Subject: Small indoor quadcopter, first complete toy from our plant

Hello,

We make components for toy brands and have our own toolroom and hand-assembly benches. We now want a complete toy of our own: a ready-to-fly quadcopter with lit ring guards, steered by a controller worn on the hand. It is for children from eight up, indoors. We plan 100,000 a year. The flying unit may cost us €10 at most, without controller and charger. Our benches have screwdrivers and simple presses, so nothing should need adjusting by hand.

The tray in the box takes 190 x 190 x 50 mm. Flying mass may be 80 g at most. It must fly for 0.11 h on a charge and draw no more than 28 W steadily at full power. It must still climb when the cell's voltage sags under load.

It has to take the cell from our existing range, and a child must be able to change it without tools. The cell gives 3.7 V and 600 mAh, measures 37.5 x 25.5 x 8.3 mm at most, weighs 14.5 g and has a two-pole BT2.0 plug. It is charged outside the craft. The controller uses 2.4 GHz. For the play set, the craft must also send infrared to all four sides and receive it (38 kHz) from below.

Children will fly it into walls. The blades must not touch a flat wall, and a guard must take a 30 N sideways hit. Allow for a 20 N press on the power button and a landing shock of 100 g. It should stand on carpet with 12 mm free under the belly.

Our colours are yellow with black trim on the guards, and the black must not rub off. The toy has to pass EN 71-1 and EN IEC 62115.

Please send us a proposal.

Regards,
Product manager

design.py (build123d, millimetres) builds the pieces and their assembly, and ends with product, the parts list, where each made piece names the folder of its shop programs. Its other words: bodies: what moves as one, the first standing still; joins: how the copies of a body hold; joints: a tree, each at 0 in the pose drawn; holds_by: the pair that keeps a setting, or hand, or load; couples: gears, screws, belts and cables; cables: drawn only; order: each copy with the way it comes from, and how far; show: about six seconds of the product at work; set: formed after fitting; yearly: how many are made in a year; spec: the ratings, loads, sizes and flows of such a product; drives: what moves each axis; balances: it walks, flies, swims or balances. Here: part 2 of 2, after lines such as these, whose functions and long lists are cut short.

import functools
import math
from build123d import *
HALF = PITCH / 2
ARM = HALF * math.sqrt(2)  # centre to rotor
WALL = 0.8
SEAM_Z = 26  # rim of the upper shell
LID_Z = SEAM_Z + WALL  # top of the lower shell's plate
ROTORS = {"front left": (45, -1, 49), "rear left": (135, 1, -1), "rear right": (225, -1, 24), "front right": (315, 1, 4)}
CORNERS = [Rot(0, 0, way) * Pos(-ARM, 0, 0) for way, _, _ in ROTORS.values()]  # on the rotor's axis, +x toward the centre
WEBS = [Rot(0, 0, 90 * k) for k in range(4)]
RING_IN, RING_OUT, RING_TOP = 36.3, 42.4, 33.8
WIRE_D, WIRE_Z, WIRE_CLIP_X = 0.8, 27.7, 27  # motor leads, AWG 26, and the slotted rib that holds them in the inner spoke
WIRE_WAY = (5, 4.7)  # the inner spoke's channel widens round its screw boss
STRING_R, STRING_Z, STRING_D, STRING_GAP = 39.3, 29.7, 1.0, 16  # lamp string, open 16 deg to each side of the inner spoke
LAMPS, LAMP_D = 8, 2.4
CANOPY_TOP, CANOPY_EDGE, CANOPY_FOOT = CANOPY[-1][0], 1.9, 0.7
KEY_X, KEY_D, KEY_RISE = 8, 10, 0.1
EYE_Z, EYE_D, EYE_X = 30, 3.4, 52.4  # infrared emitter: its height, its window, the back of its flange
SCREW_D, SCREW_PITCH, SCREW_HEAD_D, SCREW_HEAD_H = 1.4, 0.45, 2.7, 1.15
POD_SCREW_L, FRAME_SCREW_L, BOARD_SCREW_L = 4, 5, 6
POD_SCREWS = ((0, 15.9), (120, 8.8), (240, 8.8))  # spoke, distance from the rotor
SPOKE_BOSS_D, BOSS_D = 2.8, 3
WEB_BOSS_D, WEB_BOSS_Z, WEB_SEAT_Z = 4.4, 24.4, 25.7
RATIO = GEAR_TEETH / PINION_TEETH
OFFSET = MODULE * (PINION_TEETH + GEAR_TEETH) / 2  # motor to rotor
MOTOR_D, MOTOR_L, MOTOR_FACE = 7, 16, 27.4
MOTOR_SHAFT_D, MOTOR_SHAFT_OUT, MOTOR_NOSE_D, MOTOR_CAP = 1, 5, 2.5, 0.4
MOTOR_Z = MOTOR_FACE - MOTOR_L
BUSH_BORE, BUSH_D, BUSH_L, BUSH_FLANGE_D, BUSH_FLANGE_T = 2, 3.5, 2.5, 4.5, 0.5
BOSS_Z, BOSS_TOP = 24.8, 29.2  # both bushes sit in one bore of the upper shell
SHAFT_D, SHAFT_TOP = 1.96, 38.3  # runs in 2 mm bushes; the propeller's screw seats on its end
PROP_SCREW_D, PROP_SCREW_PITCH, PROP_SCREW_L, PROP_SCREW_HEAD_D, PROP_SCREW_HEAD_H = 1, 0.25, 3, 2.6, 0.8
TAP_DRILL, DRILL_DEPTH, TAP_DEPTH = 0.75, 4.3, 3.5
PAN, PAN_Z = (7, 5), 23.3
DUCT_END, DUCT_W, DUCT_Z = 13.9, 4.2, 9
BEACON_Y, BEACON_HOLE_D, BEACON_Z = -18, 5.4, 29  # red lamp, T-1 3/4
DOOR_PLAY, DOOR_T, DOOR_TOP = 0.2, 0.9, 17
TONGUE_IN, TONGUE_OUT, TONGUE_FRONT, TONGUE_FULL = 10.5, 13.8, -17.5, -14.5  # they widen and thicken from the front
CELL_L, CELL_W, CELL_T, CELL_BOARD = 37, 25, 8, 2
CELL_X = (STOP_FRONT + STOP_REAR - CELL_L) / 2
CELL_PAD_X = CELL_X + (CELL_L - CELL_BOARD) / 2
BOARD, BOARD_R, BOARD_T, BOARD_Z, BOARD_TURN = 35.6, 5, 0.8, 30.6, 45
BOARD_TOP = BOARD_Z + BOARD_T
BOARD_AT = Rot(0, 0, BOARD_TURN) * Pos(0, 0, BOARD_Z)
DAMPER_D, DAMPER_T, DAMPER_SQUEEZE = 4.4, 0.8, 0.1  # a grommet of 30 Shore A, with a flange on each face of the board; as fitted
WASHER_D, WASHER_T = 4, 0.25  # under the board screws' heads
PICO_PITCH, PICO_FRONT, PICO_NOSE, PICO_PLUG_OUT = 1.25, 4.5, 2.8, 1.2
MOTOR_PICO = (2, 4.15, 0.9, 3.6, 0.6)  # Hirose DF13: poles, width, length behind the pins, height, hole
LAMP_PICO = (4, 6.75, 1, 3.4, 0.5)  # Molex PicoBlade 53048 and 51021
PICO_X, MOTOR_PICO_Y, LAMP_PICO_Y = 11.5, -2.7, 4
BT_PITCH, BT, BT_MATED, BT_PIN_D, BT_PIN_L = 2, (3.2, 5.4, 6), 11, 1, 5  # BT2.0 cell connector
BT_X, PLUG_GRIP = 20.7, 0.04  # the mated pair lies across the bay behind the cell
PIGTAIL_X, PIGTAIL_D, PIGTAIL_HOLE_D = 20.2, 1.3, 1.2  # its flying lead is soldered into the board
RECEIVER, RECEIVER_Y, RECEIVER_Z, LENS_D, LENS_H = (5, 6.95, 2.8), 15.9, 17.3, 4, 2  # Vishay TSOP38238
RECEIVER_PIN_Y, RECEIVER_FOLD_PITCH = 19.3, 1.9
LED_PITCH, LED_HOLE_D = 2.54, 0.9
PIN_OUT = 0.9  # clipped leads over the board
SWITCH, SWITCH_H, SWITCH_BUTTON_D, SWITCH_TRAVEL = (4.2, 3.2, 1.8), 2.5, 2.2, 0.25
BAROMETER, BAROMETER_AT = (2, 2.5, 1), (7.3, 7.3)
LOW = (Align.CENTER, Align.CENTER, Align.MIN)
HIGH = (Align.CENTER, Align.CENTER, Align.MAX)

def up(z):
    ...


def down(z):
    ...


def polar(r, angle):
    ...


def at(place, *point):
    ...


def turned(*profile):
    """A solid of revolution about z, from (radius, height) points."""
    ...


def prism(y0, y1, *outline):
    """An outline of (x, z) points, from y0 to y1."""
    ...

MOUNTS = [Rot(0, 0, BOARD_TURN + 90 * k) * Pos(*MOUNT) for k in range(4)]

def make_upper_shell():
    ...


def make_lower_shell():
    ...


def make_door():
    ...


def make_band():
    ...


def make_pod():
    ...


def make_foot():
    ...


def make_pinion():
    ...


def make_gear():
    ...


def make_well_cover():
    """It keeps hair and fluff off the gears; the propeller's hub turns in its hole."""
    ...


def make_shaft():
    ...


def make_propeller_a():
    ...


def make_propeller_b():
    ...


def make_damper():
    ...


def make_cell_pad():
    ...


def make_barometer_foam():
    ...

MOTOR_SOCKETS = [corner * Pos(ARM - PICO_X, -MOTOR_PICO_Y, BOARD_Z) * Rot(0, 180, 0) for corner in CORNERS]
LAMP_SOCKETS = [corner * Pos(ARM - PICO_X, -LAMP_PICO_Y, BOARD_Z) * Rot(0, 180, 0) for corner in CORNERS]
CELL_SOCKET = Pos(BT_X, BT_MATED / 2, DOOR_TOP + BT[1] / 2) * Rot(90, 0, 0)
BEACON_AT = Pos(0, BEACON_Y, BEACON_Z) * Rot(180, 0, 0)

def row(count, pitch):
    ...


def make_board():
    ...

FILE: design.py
# Bought parts


def make_motor_can():
    with BuildPart() as can:
        Cylinder(MOTOR_D / 2, MOTOR_L, align=HIGH)
        fillet(can.edges().group_by(Axis.Z)[-1], 0.3)
        Cylinder(MOTOR_NOSE_D / 2, 0.5, align=LOW)
        with Locations(up(-MOTOR_L)):
            Cylinder(MOTOR_D / 2 - 0.5, MOTOR_CAP, align=LOW, mode=Mode.SUBTRACT)
        with Locations(up(0.5)):
            Hole(MOTOR_SHAFT_D / 2 + 0.03, MOTOR_L - 1.5)
    return can.part


def make_motor_shaft():
    with BuildPart() as shaft:
        with Locations(up(MOTOR_SHAFT_OUT)):
            Cylinder(MOTOR_SHAFT_D / 2, MOTOR_SHAFT_OUT + MOTOR_L - 3, align=HIGH)
        chamfer(shaft.edges().group_by(Axis.Z)[-1], 0.1)
    return shaft.part


def make_bush():
    """The flange's back lies on z = 0, the sleeve points to -z."""
    with BuildPart() as bush:
        Cylinder(BUSH_D / 2, BUSH_L - BUSH_FLANGE_T, align=HIGH)
        Cylinder(BUSH_FLANGE_D / 2, BUSH_FLANGE_T, align=LOW)
        Hole(BUSH_BORE / 2)
        chamfer(bush.edges().group_by(Axis.Z)[0] + bush.edges().group_by(Axis.Z)[-1].sort_by(SortBy.RADIUS)[:1], 0.15)
    return bush.part


def screw(d, length, head_d, head_h, point):
    """Pan head with a cross recess."""
    with BuildPart() as solid:
        Cylinder(head_d / 2, head_h, align=LOW)
        fillet(solid.edges().group_by(Axis.Z)[-1], head_h / 2)
        add(turned((0, -length), (d / 2 - point / 2, -length), (d / 2, point - length), (d / 2, 0), (0, 0)))
        with BuildSketch(Plane.XZ, Plane.YZ):
            Polygon((-head_d * 0.3, head_h), (-0.2, head_h * 0.25), (0.2, head_h * 0.25), (head_d * 0.3, head_h), align=None)
        extrude(amount=head_d * 0.07, both=True, mode=Mode.SUBTRACT)
    return solid.part


def make_pod_screw():
    return screw(SCREW_D, POD_SCREW_L, SCREW_HEAD_D, SCREW_HEAD_H, 1.1)


def make_frame_screw():
    return screw(SCREW_D, FRAME_SCREW_L, SCREW_HEAD_D, SCREW_HEAD_H, 1.1)


def make_board_screw():
    with BuildPart() as solid:
        add(screw(SCREW_D, BOARD_SCREW_L, SCREW_HEAD_D, SCREW_HEAD_H, 1.1))
        Cylinder(WASHER_D / 2, WASHER_T, align=LOW)
    return solid.part


def make_propeller_screw():
    return screw(PROP_SCREW_D, PROP_SCREW_L, PROP_SCREW_HEAD_D, PROP_SCREW_HEAD_H, 0.2)


def make_lamp_string():
    with BuildPart() as string:
        with BuildSketch(Plane.XZ.rotated((0, 0, STRING_GAP))):
            with Locations((STRING_R, STRING_Z)):
                Circle(STRING_D / 2)
        revolve(axis=Axis.Z, revolution_arc=360 - 2 * STRING_GAP)
        with Locations(up(STRING_Z)), PolarLocations(STRING_R, LAMPS, 180 / LAMPS):
            Sphere(LAMP_D / 2)
    return string.part


def led(d, height, leads):
    """A leaded lamp; its flange stands on z = 0."""
    with BuildPart() as lamp:
        Cylinder(d / 2, height, align=LOW)
        fillet(lamp.edges().group_by(Axis.Z)[-1], d / 2 - 0.05)
        Cylinder(d / 2 + 0.4, 1, align=LOW)
        with GridLocations(LED_PITCH, 0, 2, 1):
            Box(0.5, 0.5, leads, align=HIGH)
    return lamp.part


def make_emitter():
    return led(3, 5.2, 4)


def make_beacon():
    return led(5, 8.6, BOARD_TOP + PIN_OUT - BEACON_Z)


def make_receiver():
    """It looks down. Its three leads are folded back over it, and spread to their pitch under the board."""
    width, length, thick = RECEIVER
    back, fold = RECEIVER_Z + thick, RECEIVER_Y - 0.65
    with BuildPart() as receiver:
        with Locations((0, RECEIVER_Y, RECEIVER_Z)):
            Box(width, length, thick, align=(Align.CENTER, Align.MIN, Align.MIN))
        fillet(receiver.edges().filter_by(Axis.Z), 0.5)
        with BuildPart(mode=Mode.PRIVATE) as lens:
            with BuildSketch(down(RECEIVER_Z)):
                with Locations((0, -RECEIVER_Y - length / 2)):
                    SlotOverall(length - 0.8, LENS_D, rotation=90)
            extrude(amount=LENS_H)
            fillet(lens.edges().group_by(Axis.Z)[0], LENS_H - 0.2)
        add(lens.part)
        for x, hole in zip(row(3, RECEIVER_FOLD_PITCH), row(3, LED_PITCH)):
            with BuildSketch(Plane.YZ.offset(x)):
                with BuildLine():
                    FilletPolyline((RECEIVER_Y + 0.1, back - 1), (fold + 0.2, back - 1), (fold + 0.2, back + 0.5), (RECEIVER_PIN_Y, back + 0.5), (RECEIVER_PIN_Y, LID_Z), radius=0.3)
                trace(line_width=0.4)
            extrude(amount=0.25, both=True)
            way = ((x, LID_Z), (hole, LID_Z + 2), (hole, BOARD_TOP + PIN_OUT))
            add(prism(RECEIVER_PIN_Y - 0.2, RECEIVER_PIN_Y + 0.2, *[(u + 0.25, z) for u, z in way], *[(u - 0.25, z) for u, z in way[::-1]]))
    return receiver.part


def pico_nose(kind, grip=0):
    """The keyed part of a plug that enters its socket."""
    _, width, _, height, _ = kind
    with BuildPart() as nose:
        with Locations((PICO_FRONT, 0, 0.5 - grip / 2)):
            Box(PICO_NOSE, width - 1 + grip, height - 1 + grip, align=(Align.MAX, Align.CENTER, Align.MIN))
            Box(PICO_NOSE, 1, height - 0.5, align=(Align.MAX, Align.CENTER, Align.MIN))
    return nose.part


def pico_socket(kind):
    poles, width, back, height, _ = kind
    with BuildPart() as socket:
        with Locations((-back, 0)):
            Box(back + PICO_FRONT, width, height, align=(Align.MIN, Align.CENTER, Align.MIN))
        add(pico_nose(kind), mode=Mode.SUBTRACT)
        with GridLocations(0, PICO_PITCH, 1, poles):
            Cylinder(0.18, BOARD_T + PIN_OUT, align=HIGH)
    return socket.part


def pico_plug(kind):
    _, width, _, height, _ = kind
    with BuildPart() as plug:
        add(pico_nose(kind, PLUG_GRIP))
        with Locations((PICO_FRONT, 0, 0.3)):
            Box(PICO_PLUG_OUT, width, height - 0.4, align=(Align.MIN, Align.CENTER, Align.MIN))
    return plug.part


def bt_nose(grip=0):
    """Two bevelled corners key the plug."""
    with BuildPart() as nose:
        with Locations(up(BT[2])):
            Box(BT[0] - 1 + grip, BT[1] - 1 + grip, BT[2] - 1.2, align=HIGH)
        chamfer(nose.edges().filter_by(Axis.Z).group_by(Axis.X)[0], 0.6)
    return nose.part


def make_cell_socket():
    with BuildPart() as socket:
        Box(*BT, align=LOW)
        add(bt_nose(), mode=Mode.SUBTRACT)
        with Locations(up(BT_PIN_L)), GridLocations(0, BT_PITCH, 1, 2):
            Cylinder(BT_PIN_D / 2, BT_PIN_L, align=HIGH)
    return socket.part


def make_cell_plug():
    with BuildPart() as plug:
        add(bt_nose(PLUG_GRIP))
        with Locations(up(BT[2])):
            Box(BT[0], BT[1], BT_MATED - BT[2], align=LOW)
        with GridLocations(0, BT_PITCH, 1, 2):
            Cylinder(BT_PIN_D / 2, BT_PIN_L + 0.5, align=LOW, mode=Mode.SUBTRACT)
    return plug.part


def make_cell():
    with BuildPart() as cell:
        Box(CELL_L - CELL_BOARD, CELL_W, CELL_T, align=(Align.MIN, Align.CENTER, Align.MIN))
        fillet(cell.edges().filter_by(Axis.X), 1.5)
        chamfer(cell.faces().sort_by(Axis.X)[0].edges(), 0.5)
        with Locations((CELL_L - CELL_BOARD, 0, 0.3)):  # the protection board, under tape
            Box(CELL_BOARD, CELL_W - 1, CELL_T - 0.6, align=(Align.MIN, Align.CENTER, Align.MIN))
    return cell.part


def make_barometer():
    with BuildPart() as barometer:
        Box(*BAROMETER, align=LOW)
    return barometer.part


def make_switch_body():
    with BuildPart() as body:
        Box(*SWITCH, align=LOW)
        with Locations(up(SWITCH[2])):
            Hole(SWITCH_BUTTON_D / 2 + 0.05, 0.8 + SWITCH_TRAVEL)
    return body.part


def make_switch_button():
    with BuildPart() as button:
        with Locations(up(SWITCH_H)):
            Cylinder(SWITCH_BUTTON_D / 2, SWITCH_H - SWITCH[2] + 0.8, align=HIGH)
    return button.part


SPUN = [corner * Rot(0, 0, angle - way) for corner, (way, _, angle) in zip(CORNERS, ROTORS.values())]
MOTORS = [corner * Pos(OFFSET, 0, MOTOR_FACE) for corner in CORNERS]
PINIONS = [corner * Pos(OFFSET, 0) * Rot(0, 0, (way - angle) * RATIO) for corner, (way, _, angle) in zip(CORNERS, ROTORS.values())]
SWITCH_AT = Pos(KEY_X, 0, BOARD_TOP) * Rot(0, 0, BOARD_TURN)
FLIP = Rot(180, 0, 0)

if __name__ == "__main__":
    band, pod, foot, bush, shaft, gear, pinion = make_band(), make_pod(), make_foot(), make_bush(), make_shaft(), make_gear(), make_pinion()
    propeller_a, propeller_b, can, motor_shaft = make_propeller_a(), make_propeller_b(), make_motor_can(), make_motor_shaft()
    clockwise_can, clockwise_shaft = make_motor_can(), make_motor_shaft()
    pod_screw, frame_screw, propeller_screw, damper = make_pod_screw(), make_frame_screw(), make_propeller_screw(), make_damper()
    string, emitter, board_screw, well_cover = make_lamp_string(), make_emitter(), make_board_screw(), make_well_cover()
    motor_socket, motor_plug, lamp_socket, lamp_plug = pico_socket(MOTOR_PICO), pico_plug(MOTOR_PICO), pico_socket(LAMP_PICO), pico_plug(LAMP_PICO)
    assembly = Compound(children=[
        Location() * make_upper_shell(),  # Upper shell-1
        Location() * make_lower_shell(),  # Lower shell-1
        Location() * make_door(),  # Battery door-1
        *[corner * band for corner in CORNERS],  # Ring band
        *[corner * pod for corner in CORNERS],  # Motor pod
        *[corner * Pos(OFFSET, 0) * foot for corner in CORNERS],  # Foot
        *[corner * Pos(0, 0, BOSS_TOP) * bush for corner in CORNERS],  # Bush
        *[corner * Pos(0, 0, BOSS_Z) * FLIP * bush for corner in CORNERS],  # Bush
        *[place * can for place in MOTORS[0::2]],  # Motor can
        *[place * motor_shaft for place in MOTORS[0::2]],  # Motor shaft
        *[place * clockwise_can for place in MOTORS[1::2]],  # Clockwise motor can
        *[place * clockwise_shaft for place in MOTORS[1::2]],  # Clockwise motor shaft
        *[place * pinion for place in PINIONS],  # Pinion
        *[place * shaft for place in SPUN],  # Rotor shaft
        *[place * gear for place in SPUN],  # Rotor gear
        *[corner * well_cover for corner in CORNERS],  # Well cover
        *[place * propeller_a for place in SPUN[0::2]],  # Propeller A
        *[place * propeller_b for place in SPUN[1::2]],  # Propeller B
        *[place * Pos(0, 0, SHAFT_TOP) * propeller_screw for place in SPUN],  # Propeller screw
        *[corner * Pos(*polar(reach, angle), SEAM_Z - WALL) * FLIP * pod_screw for corner in CORNERS for angle, reach in POD_SCREWS],  # Pod screw
        *[web * Pos(HALF, 0, WEB_SEAT_Z) * FLIP * frame_screw for web in WEBS],  # Frame screw
        *[place * Pos(0, 0, BOARD_Z - DAMPER_T) * FLIP * board_screw for place in MOUNTS],  # Board screw
        *[place * Pos(0, 0, BOARD_Z) * damper for place in MOUNTS],  # Board damper
        BOARD_AT * make_board(),  # Flight board-1
        BOARD_AT * Pos(*BAROMETER_AT, BOARD_T) * make_barometer(),  # Barometer-1
        BOARD_AT * Pos(*BAROMETER_AT, BOARD_T) * make_barometer_foam(),  # Barometer foam-1
        SWITCH_AT * make_switch_body(),  # Power switch-1
        SWITCH_AT * make_switch_button(),  # Power switch button-1
        *[place * motor_socket for place in MOTOR_SOCKETS],  # Motor socket
        *[place * motor_plug for place in MOTOR_SOCKETS],  # Motor plug
        *[place * lamp_socket for place in LAMP_SOCKETS],  # Lamp socket
        *[place * lamp_plug for place in LAMP_SOCKETS],  # Lamp plug
        CELL_SOCKET * make_cell_socket(),  # Cell socket-1
        CELL_SOCKET * make_cell_plug(),  # Cell plug-1
        *[corner * string for corner in CORNERS],  # Lamp string
        *[web * Pos(EYE_X, 0, EYE_Z) * Rot(0, 90, 90) * emitter for web in WEBS],  # Infrared emitter
        Location() * make_receiver(),  # Infrared receiver-1
        BEACON_AT * make_beacon(),  # Red lamp-1
        Pos(CELL_X, 0, DOOR_TOP) * make_cell(),  # Cell-1
        Pos(CELL_PAD_X, 0, DOOR_TOP + CELL_T) * make_cell_pad(),  # Cell pad-1
    ])


def lead(d, finish, *points):
    """A wire through (place, point, direction)."""
    way = lambda place, v: [round(a - b, 3) for a, b in zip(at(place, *Vector(v).normalized()), at(place, 0, 0, 0))]
    return {"d": d, "finish": finish, "through": [["frame", list(at(place, *point)), way(place, direction)] for place, point, direction in points]}


PLUG_X, PLUG_Z = ARM - PICO_X - PICO_FRONT - PICO_PLUG_OUT, BOARD_Z - LAMP_PICO[3] / 2  # the back of the plugs, from a rotor


def motor_lead(corner, side, finish):
    """Out of the motor's cap, up the duct, round the screw boss and through the clip in the spoke."""
    rise, boss, pair, wide = DUCT_END - 2.1, POD_SCREWS[0][1], side * WIRE_D / 2, side * (SPOKE_BOSS_D + WIRE_WAY[1]) / 4
    return lead(
        WIRE_D, finish,
        (corner, (OFFSET + 0.8, pair, MOTOR_Z + MOTOR_CAP), (0, 0, -1)),
        (corner, (OFFSET + 3.2, pair, DUCT_Z + 0.5), (1, 0, 0)),
        (corner, (rise, pair, MOTOR_Z + 0.6), (0, 0, 1)),
        (corner, (rise, pair * 1.2, PAN_Z - 2), (0, 0, 1)),
        (corner, (rise + 0.1, pair * 1.8, SEAM_Z - 0.6), (0.15, side * 0.1, 1)),
        (corner, (boss - 0.8, wide, WIRE_Z), (1, 0, 0)),
        (corner, (boss + 0.5, wide, WIRE_Z), (1, 0, 0)),
        (corner, (boss + 2.6, wide * 0.8, WIRE_Z), (1, -side * 0.2, 0)),
        (corner, (WIRE_CLIP_X - 1, pair, WIRE_Z), (1, 0, 0)),
        (corner, (WIRE_CLIP_X + 1, pair, WIRE_Z), (1, 0, 0)),
        (corner, (RING_IN, side * 0.5, WIRE_Z + 0.6), (1, 0, 0)),
        (corner, (PLUG_X, side * PICO_PITCH / 2 - MOTOR_PICO_Y, PLUG_Z), (1, 0, 0)),
    )


def lamp_leads(corner):
    """Two leads to the ring's lamp string, two along the web to the emitter."""
    web = corner * Rot(0, 0, -45) * Pos(HALF, HALF) * Rot(0, 0, -90)
    pins = [(corner, (PLUG_X, y - LAMP_PICO_Y, PLUG_Z), (-1, 0, 0)) for y in row(4, PICO_PITCH)]
    round_ring = lambda r, angle, z: (corner, (*polar(r, -angle), z), (*polar(1, -angle - 90), 0))
    leads = []
    for k, (side, finish) in enumerate(((1, "red pvc"), (-1, "black pvc"))):
        leads.append(lead(0.45, finish, pins[2 + k], round_ring(STRING_R + side * 0.24, STRING_GAP, STRING_Z)))
        leads.append(lead(
            0.45, finish, pins[k],
            round_ring(STRING_R + 2.2 + side * 0.4, 11.5, PLUG_Z),
            round_ring(STRING_R + 2.2 + side * 0.4, 30, PLUG_Z),
            (web, (HALF, side * (BOSS_D / 2 + 0.5), PLUG_Z), (1, 0, 0)),
            (web, (EYE_X - 4, side * LED_PITCH / 2, EYE_Z), (1, 0, 0)),
        ))
    return leads


def cell_lead(side, finish):
    """Over the mated pair and round into the plug; with it the cell hangs clear of the bay."""
    x, high, pin = BT_X + side * 0.7, DOOR_TOP + BT[1] + 0.8, DOOR_TOP + BT[1] / 2 + side * BT_PITCH / 2
    return lead(
        PIGTAIL_D, finish,
        (Pos(), (CELL_X + CELL_L, 4 + side, high), (1, -0.5, 0)),
        (Pos(), (x, 0, high), (0, -1, 0)),
        (Pos(), (x, -6.5, high), (0, -1, 0)),
        (Pos(), (x, -9.2, (high + pin) / 2), (0, 0, -1)),
        (Pos(), (BT_X, -BT_MATED / 2, pin), (0, 1, 0)),
    )


def pigtail(side, finish):
    """30 mm of flying lead, tucked in above the pair: socket and plug come right out of the bay, between finger and thumb."""
    x, high, pin = BT_X + side * 0.7, DOOR_TOP + BT[1] + 2.4, DOOR_TOP + BT[1] / 2 + side * BT_PITCH / 2
    return lead(
        PIGTAIL_D, finish,
        (Pos(), (BT_X, BT_MATED / 2, pin), (0, 1, 0)),
        (Pos(), (x, 9, (high + pin) / 2), (0, 0, 1)),
        (Pos(), (x, 6, high), (0, -1, 0)),
        (Pos(), (x, -3.5, high), (0, -1, 0)),
        (Pos(), (x, -6, LID_Z), (0, 0, 1)),
        (Pos(), (BT_X + side, -3.5, LID_Z + 1.8), (0, 1, 0)),
        (Pos(), (PIGTAIL_X, side * BT_PITCH / 2, BOARD_Z), (0, 0, 1)),
    )


def copies(name, count=4, first=1):
    return [f"{name}-{k}" for k in range(first, first + count)]


def made(folder, material, finish):
    return {"folder": folder, "material": material, "finish": finish}


def bought(name, material, finish, grams):
    return {"bought": name, "material": material, "finish": finish, "grams": grams}


def thread(male, d, pitch, z0, z1):
    return [{"male": male, "d": d, "pitch": pitch, "from": [0, 0, z0], "to": [0, 0, z1]}]


def put(names, way, travel):
    return {"put": names, "from": list(way), "travel": travel}


YELLOW, BLACK = "#f9d423 plastic", "#1e1e20 plastic"
MOTOR = "coreless motor 7 x 16, shaft 1, 3.7 V, 60000 rpm, 0.72 ohm, "
ANTICLOCKWISE, CLOCKWISE = MOTOR + "anticlockwise, white and black leads", MOTOR + "clockwise, red and blue leads"
TACT = "tactile switch 4.2 x 3.2 x 2.5, surface mount, travel 0.25, 1.6 N"
NUMBERED = list(enumerate(ROTORS, 1))
PROPELLERS = {1: "Propeller A-1", 2: "Propeller B-1", 3: "Propeller A-2", 4: "Propeller B-2"}
# The spur stage turns the rotor against its motor
CANS = {1: "Motor can-1", 2: "Clockwise motor can-1", 3: "Motor can-2", 4: "Clockwise motor can-2"}
SPINDLES = {k: name.replace("can", "shaft") for k, name in CANS.items()}
UP, DOWN = (0, 0, 1), (0, 0, -1)


def spin(*turns):
    return {f"{name} rotor": 360 * hand * n for (name, (_, hand, _)), n in zip(ROTORS.items(), turns)}


product = {
    "name": "Hand-steered toy quadcopter with lit ring guards",
    "yearly": 100000,
    "pieces": {
        "Upper shell": made("upper_shell", "PP", YELLOW),
        "Lower shell": made("lower_shell", "PP", YELLOW),
        "Battery door": made("battery_door", "PP", YELLOW),
        "Ring band": {**made("ring_band", "PP", BLACK), "set": True},
        "Motor pod": made("motor_pod", "PP", YELLOW),
        "Foot": made("foot", "rubber", "black rubber"),
        "Pinion": made("pinion", "acetal (POM)", "white plastic"),
        "Rotor gear": made("rotor_gear", "acetal (POM)", "#f3e2a0 plastic"),
        "Well cover": made("well_cover", "PP", YELLOW),
        "Rotor shaft": {**made("rotor_shaft", "cold-heading steel C10C", "nickel"), "threads": thread(False, PROP_SCREW_D, PROP_SCREW_PITCH, SHAFT_TOP, SHAFT_TOP - TAP_DEPTH)},
        "Propeller A": made("propeller_a", "PP", BLACK),
        "Propeller B": made("propeller_b", "PP", BLACK),
        "Board damper": made("board_damper", "silicone", "grey rubber"),
        "Flight board": made("flight_board", "FR4", "green"),
        "Barometer foam": made("barometer_foam", "foam", "black foam"),
        "Cell pad": made("cell_pad", "foam", "black foam"),
        "Bush": bought("flanged sintered bush 2 x 3.5 x 2.5, flange 4.5 x 0.5", "sintered bronze", "bronze", 0.13),
        "Motor can": bought(ANTICLOCKWISE, "steel, nickel plated", "nickel", 2.65),
        "Motor shaft": bought(ANTICLOCKWISE, "stainless steel", "steel", 0.15),
        "Clockwise motor can": bought(CLOCKWISE, "steel, nickel plated", "nickel", 2.65),
        "Clockwise motor shaft": bought(CLOCKWISE, "stainless steel", "steel", 0.15),
        "Pod screw": {"bought": f"TAPPING {SCREW_D}x{POD_SCREW_L}", "finish": "nickel"},
        "Frame screw": {"bought": f"TAPPING {SCREW_D}x{FRAME_SCREW_L}", "finish": "nickel"},
        "Board screw": {**bought("washer head thread-forming screw 1.4 x 6, head 4", "steel, nickel plated", "nickel", 0.1), "threads": thread(True, SCREW_D, -SCREW_PITCH, 0, -BOARD_SCREW_L)},
        "Propeller screw": {**bought("pan head screw M1 x 3, head 2.6, cross recess, with thread-locking patch", "steel, nickel plated", "nickel", 0.05), "threads": thread(True, PROP_SCREW_D, PROP_SCREW_PITCH, 0, -PROP_SCREW_L)},
        "Barometer": bought("barometric pressure sensor BMP280, 3 V", "steel lid on laminate", "steel", 0.01),
        "Power switch": bought(TACT, "PA6", "steel", 0.06),
        "Power switch button": bought(TACT, "PA6", "black plastic", 0.01),
        "Motor socket": bought("Hirose DF13-2P-1.25DS header, 2 poles, 1.25 mm, 2.5 A, keyed", "nylon, brass contacts", "ivory plastic", 0.08),
        "Motor plug": bought("Hirose DF13-2S-1.25C plug, 2 poles, 1.25 mm, 2.5 A on AWG 26, keyed", "nylon, bronze contacts", "white plastic", 0.04),
        "Lamp socket": bought("Molex PicoBlade 53048-0410 header, 4 poles, 1.25 mm, keyed", "nylon, brass contacts", "ivory plastic", 0.13),
        "Lamp plug": bought("Molex PicoBlade 51021-0400 plug, 4 poles, 1.25 mm, keyed", "PBT, bronze contacts", "white plastic", 0.07),
        "Cell socket": bought("BT2.0 socket on a flying lead, 2 poles, 2.0 mm, 9 A, keyed", "nylon, brass contacts", "ivory plastic", 0.2),
        "Cell plug": bought("BT2.0 plug, 2 poles, 2.0 mm, 9 A, keyed", "nylon, brass contacts", "white plastic", 0.2),
        "Lamp string": bought("LED string, 8 warm white lamps on twin wire, 3 V 60 mA", "copper wire, epoxy", "clear", 0.45),
        "Infrared emitter": bought("infrared LED 3 mm, 940 nm, 1.3 V 50 mA", "epoxy", "#16161c plastic", 0.1),
        "Infrared receiver": bought("infrared receiver TSOP38238, 38 kHz, 3 V 0.5 mA", "epoxy", "black plastic", 0.3),
        "Red lamp": bought("LED 5 mm, red, 2 V 10 mA", "epoxy", "#e0141a plastic", 0.28),
        "Cell": bought("lithium polymer pouch cell 802535, 3.7 V, 600 mAh, 25 C, with protection board and thermistor, 37.5 x 25.5 x 8.3 at most", "foil pouch, lithium polymer", "silver foil", 14.5),
    },
    "bodies": {
        "frame": ["Upper shell-1"],
        **{f"{name} rotor": [f"Rotor shaft-{k}", f"Rotor gear-{k}", PROPELLERS[k], f"Propeller screw-{k}"] for k, name in NUMBERED},
        **{f"{name} motor": [SPINDLES[k], f"Pinion-{k}"] for k, name in NUMBERED},
        "key": ["Power switch button-1"],
    },
    "joins": [
        *[[name, "Upper shell-1", "stake"] for name in copies("Ring band")],
        *[[name, "Upper shell-1", "press"] for name in copies("Bush", 8) + copies("Well cover") + list(CANS.values()) + copies("Board damper") + ["Barometer foam-1"]],
        *[[name, f"Motor pod-{k}", "press"] for k, _ in NUMBERED for name in (CANS[k], f"Foot-{k}")],
        *[[f"Pinion-{k}", SPINDLES[k], "press"] for k, _ in NUMBERED],
        *[[f"Rotor gear-{k}", f"Rotor shaft-{k}", "press"] for k, _ in NUMBERED],
        *[[name, "Flight board-1", "solder"] for name in copies("Motor socket") + copies("Lamp socket") + ["Power switch-1", "Barometer-1", "Infrared receiver-1", "Red lamp-1"]],
        # The plugs hold by their contacts' springs and friction ribs, and pull out by hand
        *[[f"{kind} plug-{k}", f"{kind} socket-{k}", "press"] for kind in ("Motor", "Lamp") for k, _ in NUMBERED],
        ["Cell plug-1", "Cell socket-1", "press"],
        ["Cell pad-1", "Cell-1", "glue"],
        ["Battery door-1", "Lower shell-1", "snap"],  # it slides right out of its rails once the hook is pressed free
    ],
    "joints": [
        *[{"name": f"{name} rotor", "type": "hinge", "on": "frame", "moves": f"{name} rotor", "at": at(CORNERS[k - 1], 0, 0, SEAM_Z), "axis": UP} for k, name in NUMBERED],
        *[{"name": f"{name} motor", "type": "hinge", "on": "frame", "moves": f"{name} motor", "at": at(MOTORS[k - 1], 0, 0, 0), "axis": UP} for k, name in NUMBERED],
        {"name": "power key", "type": "slide", "on": "frame", "moves": "key", "at": at(SWITCH_AT, 0, 0, SWITCH_H), "axis": DOWN, "range": [0, SWITCH_TRAVEL], "holds_by": ["Power switch button-1", "Power switch-1"]},
    ],
    "couples": [{"follows": f"{name} motor", "drive": f"{name} rotor", "ratio": -RATIO, "between": [f"Pinion-{k}", f"Rotor gear-{k}"]} for k, name in NUMBERED],
    # 0.59 mN m an ampere through 30:11 at 90 %: 1.2 A steady, and 2 A at the board's current limit. It hovers at 10,800 rpm, 1.5 mN m, 1.04 A and 2.6 V a motor;
    # at 3.7 V the rotors reach 14,200 rpm on 1.8 A and lift 1.7 times its weight, with 0.1 ohm in cell and leads 1.3 times.
    "drives": [{"joint": f"{name} rotor", "by": [CANS[k], SPINDLES[k]], "rated": 0.0017, "peak": 0.0029, "speed": 85000, "brake": False} for k, name in NUMBERED],
    "balances": True,
    # Rails. VBAT: the cell, 3.7 V, 3.3 A in hover and 7.5 A at full thrust, through its protection board, the BT2.0 pair (9 A) and the flying lead to J9.
    # +3V0: regulator U5, 3.0 V, 0.05 A. Key SW1 toggles latch U7, which enables U5 and feeds the cell's divider: switched off, the craft draws 10 uA.
    # Motors: VBAT, low side by Q1 to Q4 (CSD16327Q3) with flyback diodes, through J1 to J4 (2.5 A) and a pair of AWG 26 leads in each inner spoke.
    # Pin 2 of J1 to J4 is VBAT and takes the motor's plus lead (red or white); pin 1 is the switched minus (blue or black).
    # The controller reads a 25 milliohm shunt in each source, holds each motor to 2 A, and stops all four when a rotor is blocked.
    # Lamp strings: VBAT through 20 ohms each, low side by Q5, through J5 to J8. Emitters: VBAT through 68 ohms each, fired in turn by Q6 to Q9, through the same plugs.
    # Inertial sensor U2 and barometer U3 (I2C), radio U4 (SPI), receiver U6 and red lamp D5 sit on the board, on +3V0.
    # There are no brakes or encoders. The stop is a radio command, or the key: without +3V0 the pull-downs shut every gate, whatever the controller was doing.
    "cables": [
        *[motor_lead(corner, side, finish) for corner, (_, hand, _) in zip(CORNERS, ROTORS.values()) for side, finish in zip((-1, 1), ("red pvc", "blue pvc") if hand > 0 else ("white pvc", "black pvc"))],
        *[wire for corner in CORNERS for wire in lamp_leads(corner)],
        *[wire(side, finish) for wire in (cell_lead, pigtail) for side, finish in ((1, "red silicone"), (-1, "black silicone"))],
    ],

    "order": [
        {"put": ["Upper shell-1"]},
        put(copies("Ring band"), UP, 10),
        put(copies("Bush"), UP, 10),
        put(copies("Bush", 4, 5), DOWN, 10),
        put(copies("Rotor shaft"), DOWN, 20),
        *[step for k, name in NUMBERED for step in (
            {"group": f"{name} motor", "steps": [{"put": [CANS[k], SPINDLES[k]]}, put([f"Pinion-{k}"], UP, 6)]},
            put([f"@{name} motor"], DOWN, 15),  # its leads go into the spoke's clip
        )],
        put(copies("Rotor gear"), UP, 12),
        put(copies("Well cover"), UP, 12),
        put(copies("Lamp string"), DOWN, 10),
        put(copies("Infrared emitter"), DOWN, 10),
        put(["Barometer foam-1"], DOWN, 12),
        {"group": "board", "steps": [
            {"put": ["Flight board-1"]},
            put(["Power switch-1", "Power switch button-1"], UP, 5),
            put(["Barometer-1"], UP, 5),
            put(copies("Motor socket") + copies("Lamp socket") + ["Infrared receiver-1", "Red lamp-1"], DOWN, 8),
            put(copies("Board damper"), UP, 5),
        ]},
        put(["@board"], DOWN, 15),
        put(copies("Board screw"), DOWN, 12),
        *[put([f"Motor plug-{k}", f"Lamp plug-{k}"], (*polar(-1, ROTORS[name][0]), 0), 3) for k, name in NUMBERED],
        put(["Lower shell-1"], DOWN, 20),
        put(copies("Frame screw"), DOWN, 10),
        # Each pod slides over its motor; the leads lie along the can and pass into the duct
        *[step for k, name in NUMBERED for step in (
            {"group": f"{name} pod", "steps": [{"put": [f"Motor pod-{k}"]}, put([f"Foot-{k}"], DOWN, 6)]},
            put([f"@{name} pod"], DOWN, 20),
            put(copies("Pod screw", 3, 3 * k - 2), DOWN, 10),
        )],
        put(list(PROPELLERS.values()), UP, 12),
        put(copies("Propeller screw"), UP, 8),
        # The socket hangs out of the bay on the board's flying lead; it is mated there and tucked in
        {"group": "connector", "steps": [{"put": ["Cell socket-1"]}, put(["Cell plug-1"], (0, -1, 0), 6)]},
        put(["@connector"], DOWN, 12),
        {"group": "cell", "steps": [{"put": ["Cell-1"]}, put(["Cell pad-1"], UP, 5)]},
        put(["@cell"], DOWN, 15),
        put(["Battery door-1"], (1, 0, 0), 48),
    ],
    "show": [
        {"move": {"power key": SWITCH_TRAVEL}, "seconds": 0.3},
        {"move": {"power key": 0}, "light": True, "seconds": 0.3},
        {"move": spin(1, 1, 1, 1), "seconds": 1.2},
        {"move": spin(5, 5, 5, 5), "seconds": 1.6, "steady": True},
        {"move": spin(8, 10, 10, 8), "seconds": 1.4, "steady": True},
        {"move": spin(13, 13, 15, 11), "seconds": 1.4, "steady": True},
    ],
    "spec": {
        "size": [170, 170, 40], "grams": 70, "volts": 3.7, "watts": 28, "run_hours": 0.11,
        "loads": [
            {"on": "Upper shell-1", "newtons": 20, "way": DOWN, "at": [KEY_X, 0, CANOPY_TOP + KEY_RISE]},  # a hard press on the key
            {"on": "Upper shell-1", "newtons": 30, "way": [1, 0, 0], "at": [-HALF - RING_OUT, HALF, EYE_Z]},  # a ring meets a wall
            {"on": "Battery door-1", "newtons": 15, "way": DOWN, "at": [0, TONGUE_IN, DOOR_TOP]},  # the cell lands on one tongue at 100 g
        ],
    },
}
